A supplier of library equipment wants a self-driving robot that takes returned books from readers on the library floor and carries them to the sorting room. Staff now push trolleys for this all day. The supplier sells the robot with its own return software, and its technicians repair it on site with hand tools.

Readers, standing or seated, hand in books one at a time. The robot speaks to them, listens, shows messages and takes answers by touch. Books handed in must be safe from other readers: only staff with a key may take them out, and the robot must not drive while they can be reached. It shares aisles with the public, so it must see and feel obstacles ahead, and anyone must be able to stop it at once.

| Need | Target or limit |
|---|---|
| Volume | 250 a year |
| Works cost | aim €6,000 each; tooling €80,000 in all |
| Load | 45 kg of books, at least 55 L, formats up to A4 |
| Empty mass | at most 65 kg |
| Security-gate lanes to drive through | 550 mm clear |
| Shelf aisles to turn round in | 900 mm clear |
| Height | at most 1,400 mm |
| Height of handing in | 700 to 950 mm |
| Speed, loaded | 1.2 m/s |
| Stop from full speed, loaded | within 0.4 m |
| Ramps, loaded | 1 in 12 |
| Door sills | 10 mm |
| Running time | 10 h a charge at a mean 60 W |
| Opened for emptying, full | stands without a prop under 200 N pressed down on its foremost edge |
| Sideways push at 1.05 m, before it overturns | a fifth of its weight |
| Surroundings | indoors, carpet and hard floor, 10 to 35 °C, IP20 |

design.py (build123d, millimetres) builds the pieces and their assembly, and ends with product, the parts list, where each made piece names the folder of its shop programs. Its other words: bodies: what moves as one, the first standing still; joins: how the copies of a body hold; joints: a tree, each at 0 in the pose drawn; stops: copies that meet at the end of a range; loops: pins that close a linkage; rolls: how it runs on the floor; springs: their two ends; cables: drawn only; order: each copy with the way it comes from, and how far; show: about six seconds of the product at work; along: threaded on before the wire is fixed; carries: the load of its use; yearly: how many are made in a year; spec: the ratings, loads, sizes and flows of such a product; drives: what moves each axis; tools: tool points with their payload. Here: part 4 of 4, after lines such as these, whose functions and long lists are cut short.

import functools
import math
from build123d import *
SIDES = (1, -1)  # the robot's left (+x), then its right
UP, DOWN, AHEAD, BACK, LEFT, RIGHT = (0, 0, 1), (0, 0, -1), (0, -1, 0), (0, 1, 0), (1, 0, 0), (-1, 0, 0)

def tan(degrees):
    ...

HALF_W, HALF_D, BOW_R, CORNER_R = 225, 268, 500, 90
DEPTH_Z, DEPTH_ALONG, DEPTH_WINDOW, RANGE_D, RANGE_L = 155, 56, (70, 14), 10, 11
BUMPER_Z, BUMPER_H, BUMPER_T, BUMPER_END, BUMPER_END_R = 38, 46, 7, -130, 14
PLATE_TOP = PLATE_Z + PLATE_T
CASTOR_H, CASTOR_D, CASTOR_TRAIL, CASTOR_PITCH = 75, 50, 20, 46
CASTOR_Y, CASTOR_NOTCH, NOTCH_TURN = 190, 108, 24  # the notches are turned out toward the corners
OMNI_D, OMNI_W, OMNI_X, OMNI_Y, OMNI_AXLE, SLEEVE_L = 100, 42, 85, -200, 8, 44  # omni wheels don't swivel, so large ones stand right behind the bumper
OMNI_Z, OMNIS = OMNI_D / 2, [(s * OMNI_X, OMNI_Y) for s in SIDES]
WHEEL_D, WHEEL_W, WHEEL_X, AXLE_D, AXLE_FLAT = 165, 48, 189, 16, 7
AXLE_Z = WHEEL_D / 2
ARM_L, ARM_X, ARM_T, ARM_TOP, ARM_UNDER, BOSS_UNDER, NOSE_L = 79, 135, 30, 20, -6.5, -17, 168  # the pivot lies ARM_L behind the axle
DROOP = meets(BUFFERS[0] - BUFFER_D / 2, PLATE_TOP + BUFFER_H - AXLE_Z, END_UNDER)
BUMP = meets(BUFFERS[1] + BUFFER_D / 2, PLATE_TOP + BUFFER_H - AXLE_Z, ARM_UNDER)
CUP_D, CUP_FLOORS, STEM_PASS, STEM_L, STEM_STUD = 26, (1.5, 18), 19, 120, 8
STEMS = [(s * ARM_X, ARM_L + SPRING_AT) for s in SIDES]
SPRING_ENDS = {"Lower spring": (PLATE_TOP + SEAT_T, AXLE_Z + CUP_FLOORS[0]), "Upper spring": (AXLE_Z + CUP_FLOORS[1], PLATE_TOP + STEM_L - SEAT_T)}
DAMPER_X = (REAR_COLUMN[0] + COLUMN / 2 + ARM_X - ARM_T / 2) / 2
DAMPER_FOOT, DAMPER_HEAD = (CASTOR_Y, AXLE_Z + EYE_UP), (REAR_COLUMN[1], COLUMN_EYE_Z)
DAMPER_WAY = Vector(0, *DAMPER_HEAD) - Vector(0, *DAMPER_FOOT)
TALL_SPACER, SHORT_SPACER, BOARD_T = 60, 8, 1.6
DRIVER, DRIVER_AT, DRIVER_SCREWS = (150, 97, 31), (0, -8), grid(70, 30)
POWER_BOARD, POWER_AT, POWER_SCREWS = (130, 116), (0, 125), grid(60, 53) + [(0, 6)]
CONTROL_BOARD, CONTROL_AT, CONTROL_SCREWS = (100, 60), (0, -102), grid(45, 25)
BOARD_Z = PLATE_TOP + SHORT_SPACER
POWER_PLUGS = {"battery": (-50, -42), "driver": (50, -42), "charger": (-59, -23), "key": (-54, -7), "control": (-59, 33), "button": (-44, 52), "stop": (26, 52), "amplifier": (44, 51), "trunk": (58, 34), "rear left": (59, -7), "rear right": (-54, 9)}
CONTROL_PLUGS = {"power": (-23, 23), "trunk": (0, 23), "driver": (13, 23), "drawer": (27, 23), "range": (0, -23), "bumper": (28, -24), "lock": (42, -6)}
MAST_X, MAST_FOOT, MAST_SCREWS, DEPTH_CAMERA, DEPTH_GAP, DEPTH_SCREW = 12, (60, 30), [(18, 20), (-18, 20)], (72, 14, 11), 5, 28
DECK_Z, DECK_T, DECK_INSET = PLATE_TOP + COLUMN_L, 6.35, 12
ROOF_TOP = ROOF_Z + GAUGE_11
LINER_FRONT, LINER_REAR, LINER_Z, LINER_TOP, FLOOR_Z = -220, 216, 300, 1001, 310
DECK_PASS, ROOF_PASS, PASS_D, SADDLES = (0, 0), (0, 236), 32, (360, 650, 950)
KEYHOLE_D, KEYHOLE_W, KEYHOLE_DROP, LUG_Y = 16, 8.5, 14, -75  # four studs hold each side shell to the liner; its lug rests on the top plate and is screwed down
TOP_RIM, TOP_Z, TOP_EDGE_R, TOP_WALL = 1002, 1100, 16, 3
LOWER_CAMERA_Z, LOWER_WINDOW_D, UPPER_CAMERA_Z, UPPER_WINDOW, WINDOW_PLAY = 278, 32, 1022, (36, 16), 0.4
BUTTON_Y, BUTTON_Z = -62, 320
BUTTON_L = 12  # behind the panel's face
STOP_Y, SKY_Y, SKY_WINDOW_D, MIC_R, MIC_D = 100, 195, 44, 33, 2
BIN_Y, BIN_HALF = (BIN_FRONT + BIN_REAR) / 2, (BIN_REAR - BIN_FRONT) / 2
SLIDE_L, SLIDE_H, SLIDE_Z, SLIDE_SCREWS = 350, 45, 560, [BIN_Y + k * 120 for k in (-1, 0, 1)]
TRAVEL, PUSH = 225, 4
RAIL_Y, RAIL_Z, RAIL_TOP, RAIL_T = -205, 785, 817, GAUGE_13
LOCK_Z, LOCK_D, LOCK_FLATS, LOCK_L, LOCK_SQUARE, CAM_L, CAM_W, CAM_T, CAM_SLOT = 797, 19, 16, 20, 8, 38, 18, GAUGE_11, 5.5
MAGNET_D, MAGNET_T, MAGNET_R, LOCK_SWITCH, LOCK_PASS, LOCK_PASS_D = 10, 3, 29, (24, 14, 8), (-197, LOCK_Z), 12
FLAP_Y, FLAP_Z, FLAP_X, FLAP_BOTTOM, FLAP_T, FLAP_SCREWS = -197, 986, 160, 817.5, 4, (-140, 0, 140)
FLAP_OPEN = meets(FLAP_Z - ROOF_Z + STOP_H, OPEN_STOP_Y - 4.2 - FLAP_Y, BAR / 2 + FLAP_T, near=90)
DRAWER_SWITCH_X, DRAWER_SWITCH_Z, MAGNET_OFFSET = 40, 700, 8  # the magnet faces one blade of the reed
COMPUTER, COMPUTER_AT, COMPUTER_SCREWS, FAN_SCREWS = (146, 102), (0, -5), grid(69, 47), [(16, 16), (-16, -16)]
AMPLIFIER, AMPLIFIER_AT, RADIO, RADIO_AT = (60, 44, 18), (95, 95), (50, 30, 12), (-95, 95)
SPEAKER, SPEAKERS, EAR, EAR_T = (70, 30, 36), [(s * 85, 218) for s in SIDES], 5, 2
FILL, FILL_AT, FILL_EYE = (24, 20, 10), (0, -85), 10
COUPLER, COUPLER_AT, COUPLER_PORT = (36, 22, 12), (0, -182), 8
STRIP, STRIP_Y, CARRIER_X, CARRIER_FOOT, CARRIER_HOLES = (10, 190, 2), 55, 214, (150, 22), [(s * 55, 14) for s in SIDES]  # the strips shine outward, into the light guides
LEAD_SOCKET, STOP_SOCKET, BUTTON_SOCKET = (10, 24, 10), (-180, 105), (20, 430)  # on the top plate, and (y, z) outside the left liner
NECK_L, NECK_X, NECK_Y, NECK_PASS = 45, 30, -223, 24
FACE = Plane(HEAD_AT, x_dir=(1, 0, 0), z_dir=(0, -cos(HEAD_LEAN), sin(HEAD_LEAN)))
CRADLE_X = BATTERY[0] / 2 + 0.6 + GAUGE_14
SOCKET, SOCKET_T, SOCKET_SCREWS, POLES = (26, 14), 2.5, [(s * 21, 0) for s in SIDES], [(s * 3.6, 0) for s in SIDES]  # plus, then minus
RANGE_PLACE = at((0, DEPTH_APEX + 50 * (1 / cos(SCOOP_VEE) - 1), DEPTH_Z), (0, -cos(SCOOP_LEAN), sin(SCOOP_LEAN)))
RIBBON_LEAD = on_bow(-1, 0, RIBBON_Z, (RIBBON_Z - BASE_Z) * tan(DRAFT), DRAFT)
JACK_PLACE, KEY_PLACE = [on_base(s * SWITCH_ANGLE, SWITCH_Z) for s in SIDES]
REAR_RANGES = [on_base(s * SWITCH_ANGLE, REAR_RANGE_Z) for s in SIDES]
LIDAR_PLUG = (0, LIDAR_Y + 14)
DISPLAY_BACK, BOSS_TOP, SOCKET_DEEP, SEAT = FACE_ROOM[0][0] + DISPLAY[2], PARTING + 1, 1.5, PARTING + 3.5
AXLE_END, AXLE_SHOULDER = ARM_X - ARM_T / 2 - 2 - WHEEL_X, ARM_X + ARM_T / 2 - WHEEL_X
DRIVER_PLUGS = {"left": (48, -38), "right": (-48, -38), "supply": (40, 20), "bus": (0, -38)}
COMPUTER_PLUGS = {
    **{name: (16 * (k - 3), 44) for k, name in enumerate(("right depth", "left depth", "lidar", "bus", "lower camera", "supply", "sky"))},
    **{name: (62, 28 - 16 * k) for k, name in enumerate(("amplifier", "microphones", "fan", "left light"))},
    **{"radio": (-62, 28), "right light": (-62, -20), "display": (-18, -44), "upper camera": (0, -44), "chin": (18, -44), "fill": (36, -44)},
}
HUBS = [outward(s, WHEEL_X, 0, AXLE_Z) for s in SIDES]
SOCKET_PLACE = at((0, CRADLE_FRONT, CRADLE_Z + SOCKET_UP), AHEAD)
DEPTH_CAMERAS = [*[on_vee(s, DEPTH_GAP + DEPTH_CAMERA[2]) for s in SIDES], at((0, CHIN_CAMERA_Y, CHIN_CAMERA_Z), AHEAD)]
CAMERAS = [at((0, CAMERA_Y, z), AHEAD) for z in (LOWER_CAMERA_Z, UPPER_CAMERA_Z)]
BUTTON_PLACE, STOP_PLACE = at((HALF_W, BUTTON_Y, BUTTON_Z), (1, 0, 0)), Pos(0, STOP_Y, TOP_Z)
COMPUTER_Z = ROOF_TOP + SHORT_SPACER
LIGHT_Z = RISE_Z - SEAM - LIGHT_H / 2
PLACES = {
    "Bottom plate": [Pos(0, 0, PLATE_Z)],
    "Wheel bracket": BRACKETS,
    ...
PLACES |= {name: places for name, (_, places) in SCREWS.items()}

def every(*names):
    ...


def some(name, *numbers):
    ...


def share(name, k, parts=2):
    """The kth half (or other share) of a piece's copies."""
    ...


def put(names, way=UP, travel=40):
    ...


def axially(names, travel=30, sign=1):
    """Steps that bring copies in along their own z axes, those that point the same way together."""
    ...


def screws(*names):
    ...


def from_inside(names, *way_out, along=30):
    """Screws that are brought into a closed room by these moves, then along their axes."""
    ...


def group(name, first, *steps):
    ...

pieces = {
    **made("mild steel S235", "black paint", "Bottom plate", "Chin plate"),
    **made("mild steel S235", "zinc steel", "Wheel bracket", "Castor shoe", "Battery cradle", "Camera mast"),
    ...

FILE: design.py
bodies = {
    "frame": ["Bottom plate-1"],
    "drawer": every("Bin side", "Bin end", "Bin floor", "Bin mat", "Drawer front", "Front rib", "Front screw", "Bin screw", "Slide runner", "Drawer magnet"),
    "flap": every("Flap bar", "Flap", "Flap washer", "Pane screw", "Flap bush", "Journal screw"),
    "lock": every("Lock plug", "Lock cam", "Cam magnet", "Cam washer", "Cam screw"),
}
joints = [
    {"name": "drawer", "type": "slide", "on": "frame", "moves": "drawer", "at": [0, 0, SLIDE_Z], "axis": AHEAD, "range": [-PUSH, TRAVEL], "holds_by": ["Slide runner-1", "Slide rail-1"]},
    {"name": "flap", "type": "hinge", "on": "frame", "moves": "flap", "at": [0, FLAP_Y, FLAP_Z], "axis": [1, 0, 0], "range": [0, FLAP_OPEN], "holds_by": "hand", "after": {"lock": 90}},
    {"name": "lock", "type": "hinge", "on": "frame", "moves": "lock", "at": [0, RAIL_Y, LOCK_Z], "axis": BACK, "range": [0, 90], "holds_by": ["Lock plug-1", "Lock barrel-1"]},
]
stops = [
    {"joint": "drawer", "at": -PUSH, "between": ["Slide runner-1", "Slide rail-1"]},  # the stop at the other end, and the lock's two, are inside the bought units
    {"joint": "flap", "at": 0, "between": ["Flap-1", "Flap buffer-1"]},
    {"joint": "flap", "at": FLAP_OPEN, "between": ["Flap-1", "Flap stop-1"]},
]
drives, wheels, springs, loops, running_gear = [], [], [], [], []
for k, side, hand in zip((1, 2), SIDES, ("left", "right")):
    arm, wheel, front, swivel, castor, damper, rod = (f"{hand} {name}" for name in ("arm", "wheel", "front wheel", "castor", "castor wheel", "damper", "damper rod"))
    motor = [f"{name}-{k}" for name in ("Hub axle", "Hub stator", "Hub encoder", "Hub rotor", "Hub magnets", "Tyre")] + share("Hub bearing", k)
    foot_screw, (x, y) = share("Damper screw", k)[0], STEMS[k - 1]
    bodies[arm] = [f"Swing arm-{k}", f"Axle clamp-{k}", *motor[:3], *share("Pivot bush", k), *share("Clamp screw", k), f"Castor shoe-{k}", *share("Shoe screw", k), f"Castor plate-{k}", *share("Castor screw", k), foot_screw]
    bodies |= {wheel: motor[3:], front: [f"Omni hub-{k}", *share("Omni roller", k)], swivel: [f"Castor fork-{k}"], castor: [f"Castor wheel-{k}"], damper: [f"Damper body-{k}"], rod: [f"Damper rod-{k}"]}
    joints += [
        {"name": arm, "type": "hinge", "on": "frame", "moves": arm, "at": [side * ARM_X, ARM_L, AXLE_Z], "axis": [1, 0, 0], "range": [BUMP, DROOP], "holds_by": "load"},  # the floor under tyre and castor sets its angle
        {"name": wheel, "type": "hinge", "on": arm, "moves": wheel, "at": [side * WHEEL_X, 0, AXLE_Z], "axis": [1, 0, 0]},
        {"name": front, "type": "hinge", "on": "frame", "moves": front, "at": [side * OMNI_X, OMNI_Y, OMNI_Z], "axis": [1, 0, 0]},
        {"name": swivel, "type": "hinge", "on": arm, "moves": swivel, "at": [side * ARM_X, CASTOR_Y, CASTOR_H], "axis": UP},
        {"name": castor, "type": "hinge", "on": swivel, "moves": castor, "at": [side * ARM_X, CASTOR_Y + CASTOR_TRAIL, CASTOR_D / 2], "axis": [1, 0, 0]},
        {"name": damper, "type": "hinge", "on": arm, "moves": damper, "at": [side * DAMPER_X, *DAMPER_FOOT], "axis": [1, 0, 0]},
        {"name": rod, "type": "slide", "on": damper, "moves": rod, "at": [side * DAMPER_X, *DAMPER_FOOT], "axis": tuple(DAMPER_WAY.normalized())},
    ]
    loops.append({"between": [rod, "frame"], "at": [side * DAMPER_X, *DAMPER_HEAD], "axis": [1, 0, 0]})
    springs += [{"copy": f"{name}-{k}", "from": [under, [x, y, foot]], "to": [over, [x, y, head]]} for (name, (foot, head)), (under, over) in zip(SPRING_ENDS.items(), (("frame", arm), (arm, "frame")))]
    stops += [{"joint": arm, "at": end, "between": [f"Swing arm-{k}", stop]} for end, stop in zip((DROOP, BUMP), share("Buffer", k))]
    drives.append({"joint": wheel, "by": [f"Hub stator-{k}", f"Hub magnets-{k}"], "rated": 5, "peak": 12, "speed": 834, "brake": False})
    wheels += [[wheel, f"Tyre-{k}"], [front, *share("Omni roller", k)], [castor, f"Castor wheel-{k}"]]
    running_gear += [
        group(front, f"Wheel bracket-{2 * k - 1}", put([f"Omni sleeve-{k}", *bodies[front]], RIGHT, 60), put(f"Wheel bracket-{2 * k}", RIGHT), *axially([f"Axle screw-{k}", f"Axle nut-{k}"], 80)),
        put(f"@{front}", DOWN, 100),
        group(arm, f"Swing arm-{k}", *axially(share("Pivot bush", k), 15), put(f"Pivot fork-{k}", DOWN, 60), *axially([f"Pivot pin-{k}"], 60, -1), put(f"Pivot clip-{k}", DOWN, 20), put([f"Fork dowel-{k}", f"Diamond pin-{k}"], DOWN, 15),
              put(motor, DOWN, 120), put(f"Axle clamp-{k}", DOWN), put(f"Castor shoe-{k}", DOWN), put(bodies[damper] + bodies[rod], (-side, 0, 0)), *axially([*share("Clamp screw", k), *share("Shoe screw", k), foot_screw])),
        put(f"@{arm}", UP, 160),
    ]


def joined(how, host, names):
    return [[name, host, how] for name in names]


SCREWED_BOSSES = some("Top boss", 1, 2) + every("Saddle boss")
joins = [
    *[join for k in (1, 2) for join in joined("press", f"Swing arm-{k}", share("Pivot bush", k)) + joined("press", f"Pivot fork-{k}", [f"Fork dowel-{k}", f"Diamond pin-{k}"])],
    *[[f"Pivot clip-{k}", f"Pivot pin-{k}", "snap"] for k in (1, 2)],
    *[[insert, block, "press"] for insert, block in zip(every("Block insert", "Boss insert"), every("Shell block") + SCREWED_BOSSES)],
    *joined("press", "Face shell-1", every("Head insert")),
    # Clinch nuts go in after plating and painting
    *[[nut, cheek, "press"] for nut, cheek in zip(every("Buffer nut"), every("Left cheek", "Right cheek"))],
    *joined("press", "Top plate-1", every("Lug nut")),
    *joined("press", "Battery cradle-1", every("Latch nut", "Socket nut")),
    *joined("press", "Liner back-1", every("Liner nut", "Rear nut")),
    ["Deck grommet-1", "Deck-1", "snap"],
    ["Roof grommet-1", "Top plate-1", "snap"],
    ["Liner grommet-1", "Liner side-1", "snap"],
    ["Chin grommet-1", "Chin plate-1", "snap"],
    *joined("glue", "Front shell-1", every("Shell block")[:4] + some("Range sensor", 1) + every("Depth window", "Ribbon switch", "Bumper")),
    *joined("glue", "Rear shell-1", every("Shell block")[4:] + some("Range sensor", 2, 3)),
    *joined("glue", "Sill-1", every("Lower window")),
    *joined("glue", "Top cover-1", every("Top boss", "Saddle boss", "Upper window", "Sky window", "Microphone array")),
    *joined("glue", "Left shell-1", share("Side boss", 1) + ["Side lug-1", "Left light guide-1"]),
    *joined("glue", "Right shell-1", share("Side boss", 2) + ["Side lug-2", "Right light guide-1"]),
    *[[f"Light strip-{k}", f"Light carrier-{k}", "glue"] for k in (1, 2)],
    ["Lead socket-1", "Top plate-1", "glue"],
    ["Lead socket-2", "Liner side-1", "glue"],
    ["Lock switch-1", "Lock rail-1", "glue"],
    ["Cam magnet-1", "Lock cam-1", "glue"],
    *joined("glue", "Rear panel-1", every("Rear rib")),
    *joined("glue", "Drawer front-1", every("Front rib")),
    ["Flap stop-1", "Top plate-1", "glue"],
    ["Face lens-1", "Face shell-1", "glue"],
    ["Display-1", "Face lens-1", "glue"],  # optically clear adhesive over the whole touch glass: no air lies between finger and sensor
    *joined("glue", "Liner back-1", every("Drawer switch", "Wire saddle")),
    ["Drawer magnet-1", "Bin end-2", "glue"],
    ["Bin mat-1", "Bin floor-1", "glue"],
    *[join for side in every("Bin side") for join in joined("weld", side, every("Bin end", "Bin floor"))],
    *joined("weld", "Bin floor-1", every("Bin end")),
]


def side_shell(k, hand, *fittings):
    """It is fitted out on the bench, brought in high and dropped into the liner's keyholes."""
    side = SIDES[k - 1]
    return [
        group(f"side {k}", f"{hand} shell-1", put(f"{hand} light guide-1"), put([*share("Side boss", k), f"Side lug-{k}"], (-side, 0, 0), 80), *axially(share("Shell stud", k), sign=-1), *axially(share("Side screw", k)), *fittings),
        {"put": [f"@side {k}"], "path": [[0, 0, KEYHOLE_DROP], [side * 120, 0, 0]]},
    ]


FACING = tuple(FACE.z_dir)
order = [
    {"put": ["Bottom plate-1"]},
    put(every("Buffer", "Spring stem")),
    put(share("Spring seat", 1), UP, STEM_L + 10),
    put(every("Lower spring"), UP, STEM_L + 10),
    *running_gear,
    *screws("Bracket screw", "Fork screw"),
    put(every("Upper spring"), UP, 70),
    put(share("Spring seat", 2)),
    put(every("Stem washer")),
    *screws("Stem screw"),
    *[put([f"Castor {part}-{k}" for part in ("plate", "fork", "wheel")], DOWN, 90) for k in (1, 2)],
    *screws("Castor screw"),
    put(every("Column")),
    *axially(every("Column screw") + some("Damper screw", 2, 4)),
    put("Antistatic chain-1", DOWN),
    put(every("Motor driver", "Board spacer")),
    put(every("Power board", "Control board")),
    *screws("Chain screw", "Driver screw", "Board screw"),
    put(every("Tall spacer")),
    group("cradle", "Battery cradle-1", *axially(every("Latch nut", "Socket nut")), *axially(every("Battery socket", "Socket pin")), *screws("Socket screw")),
    put("@cradle", UP, 120),
    group("mast", "Camera mast-1", *axially(some("Depth camera", 1, 2)), *axially(some("Depth screw", 1, 2, 3, 4))),
    put("@mast", UP, 60),
    *screws("Cradle screw", "Mast screw"),
    put("Slot wall-1", UP, 80),
    *axially(every("Wall washer")),
    *screws("Wall screw"),
    group("sill", "Sill-1", *axially(every("Lower window"))),
    group("lower camera", "Camera bracket-1", put("Camera-1", AHEAD), *axially(share("Camera screw", 1))),
    group("cabin", "Deck-1", put(every("Post")), *screws("Post screw"), put("Deck grommet-1"), put("Lidar-1", DOWN), put("@lower camera"), *axially(share("Foot screw", 1) + every("Lidar screw")), put("@sill", DOWN, 140), *screws("Sill screw")),
    put("@cabin", UP, 100),
    *screws("Deck screw"),
    put(every("Liner side"), UP, 720),
    *screws("Liner screw", "Cheek spacer"),
    put("Lead socket-2", LEFT),
    group("liner back", "Liner back-1", *axially(every("Liner nut", "Rear nut", "Drawer switch", "Wire saddle"))),
    put("@liner back", UP, 720),
    *screws("Back screw"),
    put("Liner floor-1", UP, 60) | {"path": [[0, 0, 60], [0, -520, 0]]},
    *screws("Floor screw"),
    put(every("Slide rail"), AHEAD, 480),
    *screws("Slide screw"),
    *[step for k, hand in ((1, "Left"), (2, "Right")) for step in (group(f"cheek {k}", f"{hand} cheek-1", *axially([f"Buffer nut-{k}"], 10)), put(f"@cheek {k}", UP, 240))],
    *screws("Cheek screw"),
    group("cam", "Lock cam-1", put("Cam magnet-1", AHEAD, 10)),
    group("lock rail", "Lock rail-1", put(every("Lock barrel", "Lock plug"), AHEAD), {"put": ["Switch nut-3"], "path": [[0, 21, 0], [0, 0, -40]]}, {"put": ["Lock switch-1"], "path": [[0, 2, 0], [0, 0, -40]]},
          *[{"put": [part], "path": [[0, back, 0], [0, 0, 60]]} for part, back in (("@cam", 3.2), ("Cam washer-1", 1))], *axially(every("Cam screw"), 60)),
    put("@lock rail", AHEAD, 160),
    *from_inside(every("Rail screw"), [0, 0, -60], [0, -140, 0]),
    put("Liner grommet-1", LEFT),
    group("upper camera", "Camera bracket-2", put("Camera-2", AHEAD), *axially(share("Camera screw", 2))),
    group("roof", "Top plate-1", put(every("Lug nut", "Flap stop"), DOWN), put("Roof grommet-1"), put("Lead socket-1"), put(every("Computer spacer", "Sky spacer", "Light carrier", "Amplifier", "Radio", "Fill sensor", "Head coupler", "Speaker")),
          put("@upper camera"), put(every("Computer", "Sky camera")), put("Fan-1"), *axially(share("Foot screw", 2) + every("Computer screw", "Fan screw", "Module screw", "Sky screw", "Carrier screw", "Light strip"))),
    put("@roof"),
    *screws("Roof screw"),
    group("flap", "Flap bar-1", put("Flap-1", BACK), put(every("Flap washer"), BACK), *screws("Pane screw")),
    put("@flap", AHEAD, 100),
    *axially(every("Flap bush"), sign=-1),
    *screws("Journal screw"),
    *axially(every("Flap buffer"), 15),
    *side_shell(1, "Left", put("Power button-1", LEFT), put("Switch nut-2", RIGHT, 80)),
    *side_shell(2, "Right"),
    *screws("Lug screw"),
    *[group(f"boss {k}", boss, put(f"Boss insert-{k}", DOWN, 10)) for k, boss in enumerate(SCREWED_BOSSES, 1)],
    group("top cover", "Top cover-1", *axially(every("Upper window", "Sky window", "Stop button"), 50), *[put(f"@boss {k}", DOWN, 110) for k in (1, 2, 3, 4)], put(every("Top boss", "Stop nut", "Microphone array")[2:], DOWN, 110)),
    put("@top cover", UP, 120),
    *[step for k, end in zip((1, 2), SIDES) for step in from_inside(share("Top screw", k), [0, end * 80, 0])],
    group("face", "Face shell-1", *axially(every("Head insert", "Face lens")), *axially(every("Display"), sign=-1), *screws("Display screw")),
    group("chin", "Chin bracket-1", put("Depth camera-3", AHEAD), *axially(some("Depth screw", 5, 6))),
    group("head", "Skull shell-1", put("@chin", FACING, 120), put("Chin plate-1", DOWN), put(every("Neck"), DOWN), *screws("Chin screw"), put("Chin grommet-1", UP, 20), put("@face", FACING, 60), *axially(every("Head screw"), 60)),
    put("@head", UP, 100),
    *screws("Neck screw"),
    group("rear panel", "Rear panel-1", put(every("Rear rib"), AHEAD, 60)),
    put("@rear panel", BACK, 80),
    *axially(every("Rear screw"), 60),
    group("bin", "Bin floor-1", put("Bin side-1", LEFT), put("Bin side-2", RIGHT), put("Bin end-1", AHEAD), put("Bin end-2", BACK), put("Bin mat-1", UP, 480)),
    group("drawer front", "Drawer front-1", put(every("Front rib"), BACK, 80)),
    group("drawer", "@bin", put("@drawer front", AHEAD), *[step for k in (1, 2) for step in from_inside(share("Front screw", k), [0, 40, 0], [0, 0, 420])], put("Drawer magnet-1", BACK),
          put("Slide runner-1", LEFT), put("Slide runner-2", RIGHT), *from_inside(every("Bin screw"), [0, 0, 250])),
    put("@drawer", AHEAD, 500),
    *[group(f"block {k}", f"Shell block-{k}", *axially([f"Block insert-{k}"], 10)) for k in range(1, 11)],
    group("front shell", "Front shell-1", *[put(f"@block {k}", DOWN) for k in (1, 2, 3, 4)], *axially(every("Depth window"), 15), *axially(some("Range sensor", 1), 15, -1), put("Ribbon switch-1", AHEAD, 100), put("Bumper-1", AHEAD, 150)),
    put("@front shell", AHEAD, 340),
    group("rear shell", "Rear shell-1", *[put(f"@block {k}", DOWN if k < 9 else AHEAD) for k in range(5, 11)], *axially(some("Range sensor", 2, 3), 15, -1), *axially(every("Key switch", "Charging jack")), *axially(["Switch nut-1", "Jack nut-1"], sign=-1)),
    put("@rear shell", BACK, 220),
    *screws("Skirt screw"),
    put("Battery-1", BACK, 240),
    put("Thumb screw-1", BACK),
    *axially(every("Battery cover")),
    *screws("Cover screw"),
]


def lead(d, *corners, finish="black rubber", start="frame"):
    """A cable along corners, each rounded to a little over three diameters."""
    points = [Vector(*p) for p in corners]
    ways = [(b - a).normalized() for a, b in zip(points, points[1:])]
    through = [(points[0], ways[0])]
    for corner, before, after in zip(points[1:], ways, ways[1:]):
        run = 3.2 * d * tan(before.get_angle(after) / 2)
        through += [(corner - before * run, before), (corner + after * run, after)]
    through.append((points[-1], ways[-1]))
    return {"d": d, "finish": finish, "through": [[start if k == 0 else "frame", [round(v, 2) for v in p], [round(v, 3) for v in way]] for k, (p, way) in enumerate(through)]}


def plug(centre, plugs, top):
    """Gives the two corners by which a cable rises from a named plug to a height."""
    return lambda name, z: [(centre[0] + plugs[name][0], centre[1] + plugs[name][1], height) for height in (top, z)]


power, control = plug(POWER_AT, POWER_PLUGS, BOARD_Z + BOARD_T), plug(CONTROL_AT, CONTROL_PLUGS, BOARD_Z + BOARD_T)
driver, computer = plug(DRIVER_AT, DRIVER_PLUGS, PLATE_TOP + DRIVER[2]), plug(COMPUTER_AT, COMPUTER_PLUGS, COMPUTER_Z + BOARD_T + 8)
point = lambda place, *local: tuple((place * Pos(*local)).position)
TRUNK_Z, ROOF_RUN = 270, 1044


def trunk(x, z):
    """From a height in the base up through the deck, back over it and up behind the liner."""
    return [(x, DECK_PASS[1], z), (x, DECK_PASS[1], TRUNK_Z), (x, ROOF_PASS[1], TRUNK_Z), (x, ROOF_PASS[1], ROOF_RUN)]


def from_deck(x, name):
    """From the front of the deck, inside the trunk, to the computer."""
    return [(x, -100, 286), (x, ROOF_PASS[1] - 9, 286), (x, ROOF_PASS[1] - 9, ROOF_RUN - 7), (x, 110, ROOF_RUN - 7), *computer(name, ROOF_RUN - 7)[::-1]]


def to_panel(place, length, along=165, under=92):
    """Under the cradle, up between it and the arm's tail, and to the back of a part in the rear shell."""
    x, y, z = point(place, 0, 0, -length - 20)
    riser = (math.copysign(CRADLE_X + 9, x), along)
    return [(*riser, under), (*riser, z), (x, y, z), point(place, 0, 0, -length)]


def bight(x, ends, heights):
    """Slack that lies to and fro behind the mast, so that a lead is plugged in while the front shell stands 200 off."""
    return [(x, y, z) for k, y in enumerate(ends) for z in heights[k:k + 2]]


def socket_end(k, end, beyond=0):
    """Where a lead leaves a lead socket's fixed (1) or plugged (-1) end, or a point straight on from there."""
    return point(PLACES["Lead socket"][k - 1], 0, end * (LEAD_SOCKET[1] / 2 + beyond), LEAD_SOCKET[2] / 2)


def to_head(side):
    """From the coupler up through the chin. The slack lies in the head, which is plugged in before it is set down."""
    x, y = side * COUPLER_PORT, COUPLER_AT[1]
    return [(x, y, ROOF_TOP + COUPLER[2]), (x, y, 1034), (side * 5, NECK_Y, 1034), (side * 5, NECK_Y, 1095), *[point(FACE.location, side * u, v, -48) for u, v in ((10, -35), (10, 20), (54, 20), (54, -25))]]


# Rails
#   Battery, 23 to 29.4 V, 25 A fuse: two 2.5 mm2 leads from the socket's pins to the power board. The charging jack (29.4 V, 6 A) joins it through an ideal diode (a transistor and its controller) and a 7.5 A fuse, and is dead without a charger.
#   System, the same volts, 5 A fuse: through the key switch and a transistor that the power button turns on and the control board holds on; it feeds both converters and the amplifier, 4 A at the most.
#   Motor, the same volts, 20 A at the peak: through two stop relays in series (30 A at 30 V DC) to the driver, which draws 10 A for each hub motor and gives its windings 15 A.
#   12 V, 4 A, from the power board: the relays' coils, and up the trunk to the computer, which feeds display, lidar, fan and light strips, and USB at 5 V; 3.3 A in all.
#   5 V, 1 A, from the power board: control board (3.3 V by its own regulator), range sensors and lock switch.
# Stop circuit: 12 V, stop button (normally closed), then each relay's coil with a transistor of its own. The first relay charges the driver through a resistor, which the second then bridges.
#   The control board reads the motor rail at each start and stop, and so finds either contact welded. A charger on the jack holds the first relay open.
#   The stop button takes the motor rail away and leaves the computers on; the driver then shorts the windings to brake. There is no spring brake: a stopped robot can be pushed aside.
#   Ribbon switch and drawer switch bring the wheels to rest and leave the rail on, so the driver holds the robot while it is unloaded.
#   It drives off only when the drawer switch reads shut and the lock switch reads locked; a broken lead reads as open or unlocked.
#   The driver ramps the speed up at 0.8 m/s2, so the front wheels stay down on a ramp of 1 in 12 too; peak torque serves for sills and stops.
# Signals: each motor's phases, Hall sensors and encoder reach the driver in one cable; CAN links driver, control board and computer; ribbon switch, drawer switch, lock switch and range sensors go to the control board, the two rear sensors by way of the power board;
#   lidar, cameras, fill sensor, microphones, radio and the amplifier's input to the computer, and display and chin camera by way of the coupler. Plugs that could harm each other's circuits are of different kinds.
cables = [
    *[lead(3.6, *[(x + side * pole, y, z) for x, y, z in way], finish=f"{colour} rubber") for (pole, _), colour in zip(POLES, ("red", "black")) for side, way in (
        (1, [point(SOCKET_PLACE, 0, 0, 16), point(SOCKET_PLACE, 0, 0, 33), (-32, 11, 90), *power("battery", 90)[::-1]]),
        (-1, [*power("driver", 93), *driver("supply", 93)[::-1]]))],
    *[lead(6, point(hub, 0, 0, AXLE_END), point(hub, 0, 0, AXLE_END - 30), (side * 88, 0, 135), *driver(hand, 135)[::-1], start=f"{hand} arm") for hub, side, hand in zip(HUBS, SIDES, ("left", "right"))],
    lead(4, *power("charger", 92), (60, 140, 92), *to_panel(JACK_PLACE, 22), finish="red rubber"),
    lead(4, *power("key", 92), *to_panel(KEY_PLACE, 30)),
    *[lead(2, *power(name, 82), *to_panel(place, RANGE_L, 178, 82)) for name, place in zip(("rear left", "rear right"), REAR_RANGES)],
    lead(5, *power("control", 70), (-78, 138, 70), (-78, -64, 70), *control("power", 70)[::-1]),
    lead(3, *driver("bus", 88), *control("driver", 88)[::-1], finish="blue rubber"),
    lead(2, point(RANGE_PLACE, 0, 0, -RANGE_L), (0, -200, DEPTH_Z), *bight(0, (-135, -208), (DEPTH_Z, 130, 100)), *control("range", 100)[::-1]),
    lead(2, point(RIBBON_LEAD), point(RIBBON_LEAD, 0, 0, -22), (28, -238, 96), *bight(28, (-140, -208), (96, 81, 66)), *control("bumper", 66)[::-1]),
    lead(3, *power("button", 82), (-7, -13, 82), (-7, -13, 277), (*socket_end(2, 1, 20)[:2], 277), socket_end(2, 1, 20), socket_end(2, 1)),

    # The button's own lead hangs in a bight, and is plugged in while the left shell stands 150 off
    lead(3, socket_end(2, -1), socket_end(2, -1, 25), (*socket_end(2, -1, 25)[:2], 265), (HALF_W - BUTTON_L - 13, BUTTON_Y, 265), *[point(BUTTON_PLACE, 0, 0, -BUTTON_L - run) for run in (13, 0)]),
    lead(2.5, (MAGNET_R + LOCK_SWITCH[0] / 2, *LOCK_PASS), (203, *LOCK_PASS), (203, LOCK_PASS[0], 262), (7, -12, 262), (7, -12, 110), *control("lock", 110)[::-1]),
    lead(3, *control("drawer", 104), (14, -10, 104), (14, -10, 262), (DRAWER_SWITCH_X, 40, 262), (DRAWER_SWITCH_X, LINER_REAR + 6, 262), (DRAWER_SWITCH_X, LINER_REAR + 6, DRAWER_SWITCH_Z - 15)),
    lead(3, *power("stop", 86), *trunk(5, 86), (5, 165, ROOF_RUN), (5, 132, ROOF_RUN + 9), (-90, 132, ROOF_RUN + 9), socket_end(1, 1, 15), socket_end(1, 1), finish="yellow rubber"),
    # The leads of stop button and microphones lie in loops, and are plugged in while the top cover is held 250 up
    lead(3, socket_end(1, -1), *[(x, y, socket_end(1, -1)[2]) for x, y in ((STOP_SOCKET[0], 15), (-159, 15), (-159, 115), (-138, 115), (-138, 40))], (-138, 40, 1049), (0, STOP_Y, 1049), (0, STOP_Y, TOP_Z - 40), finish="yellow rubber"),
    lead(3, *computer("microphones", 1050), (180, 20, 1050), (180, 125, 1050), (62, 125, 1078), (30, 178, 1078), (30, 178, TOP_Z - TOP_WALL - 5)),
    lead(4, *power("trunk", 78), (10, 60, 78), *trunk(10, 78), (10, 140, ROOF_RUN), *computer("supply", ROOF_RUN)[::-1], finish="red rubber"),
    lead(3, *power("amplifier", 82), (15, 60, 82), (15, 0, 82), (15, 0, TRUNK_Z), (15, ROOF_PASS[1] + 7, TRUNK_Z), (15, ROOF_PASS[1] + 7, 295), (5, ROOF_PASS[1] + 7, 335), (5, ROOF_PASS[1] + 7, ROOF_RUN + 5), (5, 175, ROOF_RUN + 5),
         (110, 150, ROOF_RUN + 5), (110, 150, ROOF_TOP + 8), (110, AMPLIFIER_AT[1] + AMPLIFIER[1] / 2, ROOF_TOP + 8), finish="red rubber"),
    lead(3, *control("trunk", 96), *trunk(0, 96), *computer("bus", ROOF_RUN)[::-1], finish="blue rubber"),
    *[lead(3.5, point(camera, 0, -7, 5), point(camera, 0, -z, 5), *trunk(x, DEPTH_Z - z), (x, 140, ROOF_RUN), *computer(name, ROOF_RUN)[::-1]) for camera, x, z, name in zip(DEPTH_CAMERAS, (-5, -10), (38, 30), ("left depth", "right depth"))],
    lead(4, (*LIDAR_PLUG, DECK_Z + 5), (*LIDAR_PLUG, 286), *from_deck(-4, "lidar")),
    lead(3, point(CAMERAS[0], 0, 0, -4), point(CAMERAS[0], 0, 0, -24), (14, -180, 286), *from_deck(4, "lower camera")),
    lead(3, point(CAMERAS[1], 0, 0, -4), (0, -130, UPPER_CAMERA_Z), (0, -90, 1036), *computer("upper camera", 1036)[::-1]),
    *[lead(d, *computer(name, 1038), (side * 18, -85, 1038), (side * 18, -130, ROOF_TOP + 8), (side * 4, -150, ROOF_TOP + 8), (side * 4, COUPLER_AT[1] + COUPLER[1] / 2 + 3, ROOF_TOP + 8)) for d, name, side in ((4, "display", -1), (3, "chin", 1))],
    lead(4, *to_head(-1), point(FACE.location, -54, -25, -DISPLAY_BACK - 10)),
    lead(3, *to_head(1), (54, -230, 1076), point(DEPTH_CAMERAS[2], 54, 0, 5), point(DEPTH_CAMERAS[2], DEPTH_CAMERA[0] / 2, 0, 5)),
    lead(2, *computer("fill", 1038), (36, -75, 1038), (36, -112, ROOF_TOP + 8), (FILL_AT[0], -112, ROOF_TOP + 8), (FILL_AT[0], FILL_AT[1] - FILL[1] / 2 - 3, ROOF_TOP + 8)),
    lead(3, *computer("sky", 1073), (0, 140, 1073), (0, SKY_Y - 22, 1073)),
    lead(2, *computer("fan", 1034), (COMPUTER_AT[0] + 20, -9, 1034)),
    *[lead(3, *computer(name, 1042), (x, 48, 1042), (x, 48, ROOF_TOP + 8), (x, y - size[1] / 2 - 3, ROOF_TOP + 8)) for name, (x, y), size in (("amplifier", AMPLIFIER_AT, AMPLIFIER), ("radio", RADIO_AT, RADIO))],
    lead(2.5, (SPEAKERS[0][0], AMPLIFIER_AT[1] + AMPLIFIER[1] / 2, ROOF_TOP + 8), (SPEAKERS[0][0], SPEAKERS[0][1] - SPEAKER[1] / 2 - 3, ROOF_TOP + 8)),
    lead(2.5, *[(x, y, ROOF_TOP + 8) for x, y in ((75, AMPLIFIER_AT[1] + AMPLIFIER[1] / 2), (75, 150), (SPEAKERS[1][0], 150), (SPEAKERS[1][0], SPEAKERS[1][1] - SPEAKER[1] / 2 - 3))]),
    *[lead(2, *computer(f"{hand} light", LIGHT_Z), *[(side * (CARRIER_X + STRIP[2] / 2), STRIP_Y - STRIP[1] / 2 - run, LIGHT_Z) for run in (14, 0)]) for side, hand in zip(SIDES, ("left", "right"))],
]

product = {
    "name": "Library book transport robot",
    "yearly": 250,
    "pieces": pieces,
    "bodies": bodies,
    "joins": joins,
    "joints": joints,
    "stops": stops,
    "loops": loops,
    "springs": springs,
    "drives": drives,
    "rolls": {"along": AHEAD, "wheels": wheels},
    "tools": [{"on": "Bin floor-1", "at": [0, BIN_Y, 520], "payload_kg": 45}],
    "carries": [{"on": ["Bin floor-1"], "newtons": 440}],
    "cables": cables,
    "order": order,
    "show": [
        {"move": {"lock": 90}, "seconds": 0.4},
        {"move": {"flap": 70}, "seconds": 0.6},
        {"move": {"flap": 0}, "seconds": 0.5},
        {"move": {"roll": 700}, "seconds": 2},
        {"move": {"lock": 0, "left castor": 180, "right castor": 180}, "seconds": 0.6},
        {"move": {"drawer": -PUSH}, "seconds": 0.2},
        {"move": {"drawer": TRAVEL}, "seconds": 1},
        {"move": {"drawer": 0}, "seconds": 0.8},
    ],
    "spec": {"grams": 55000, "size": [2 * (HALF_W + BUMPER_T), None, 1245], "volts": 25.9, "watts": 60, "run_hours": 10, "ip": 20},
}
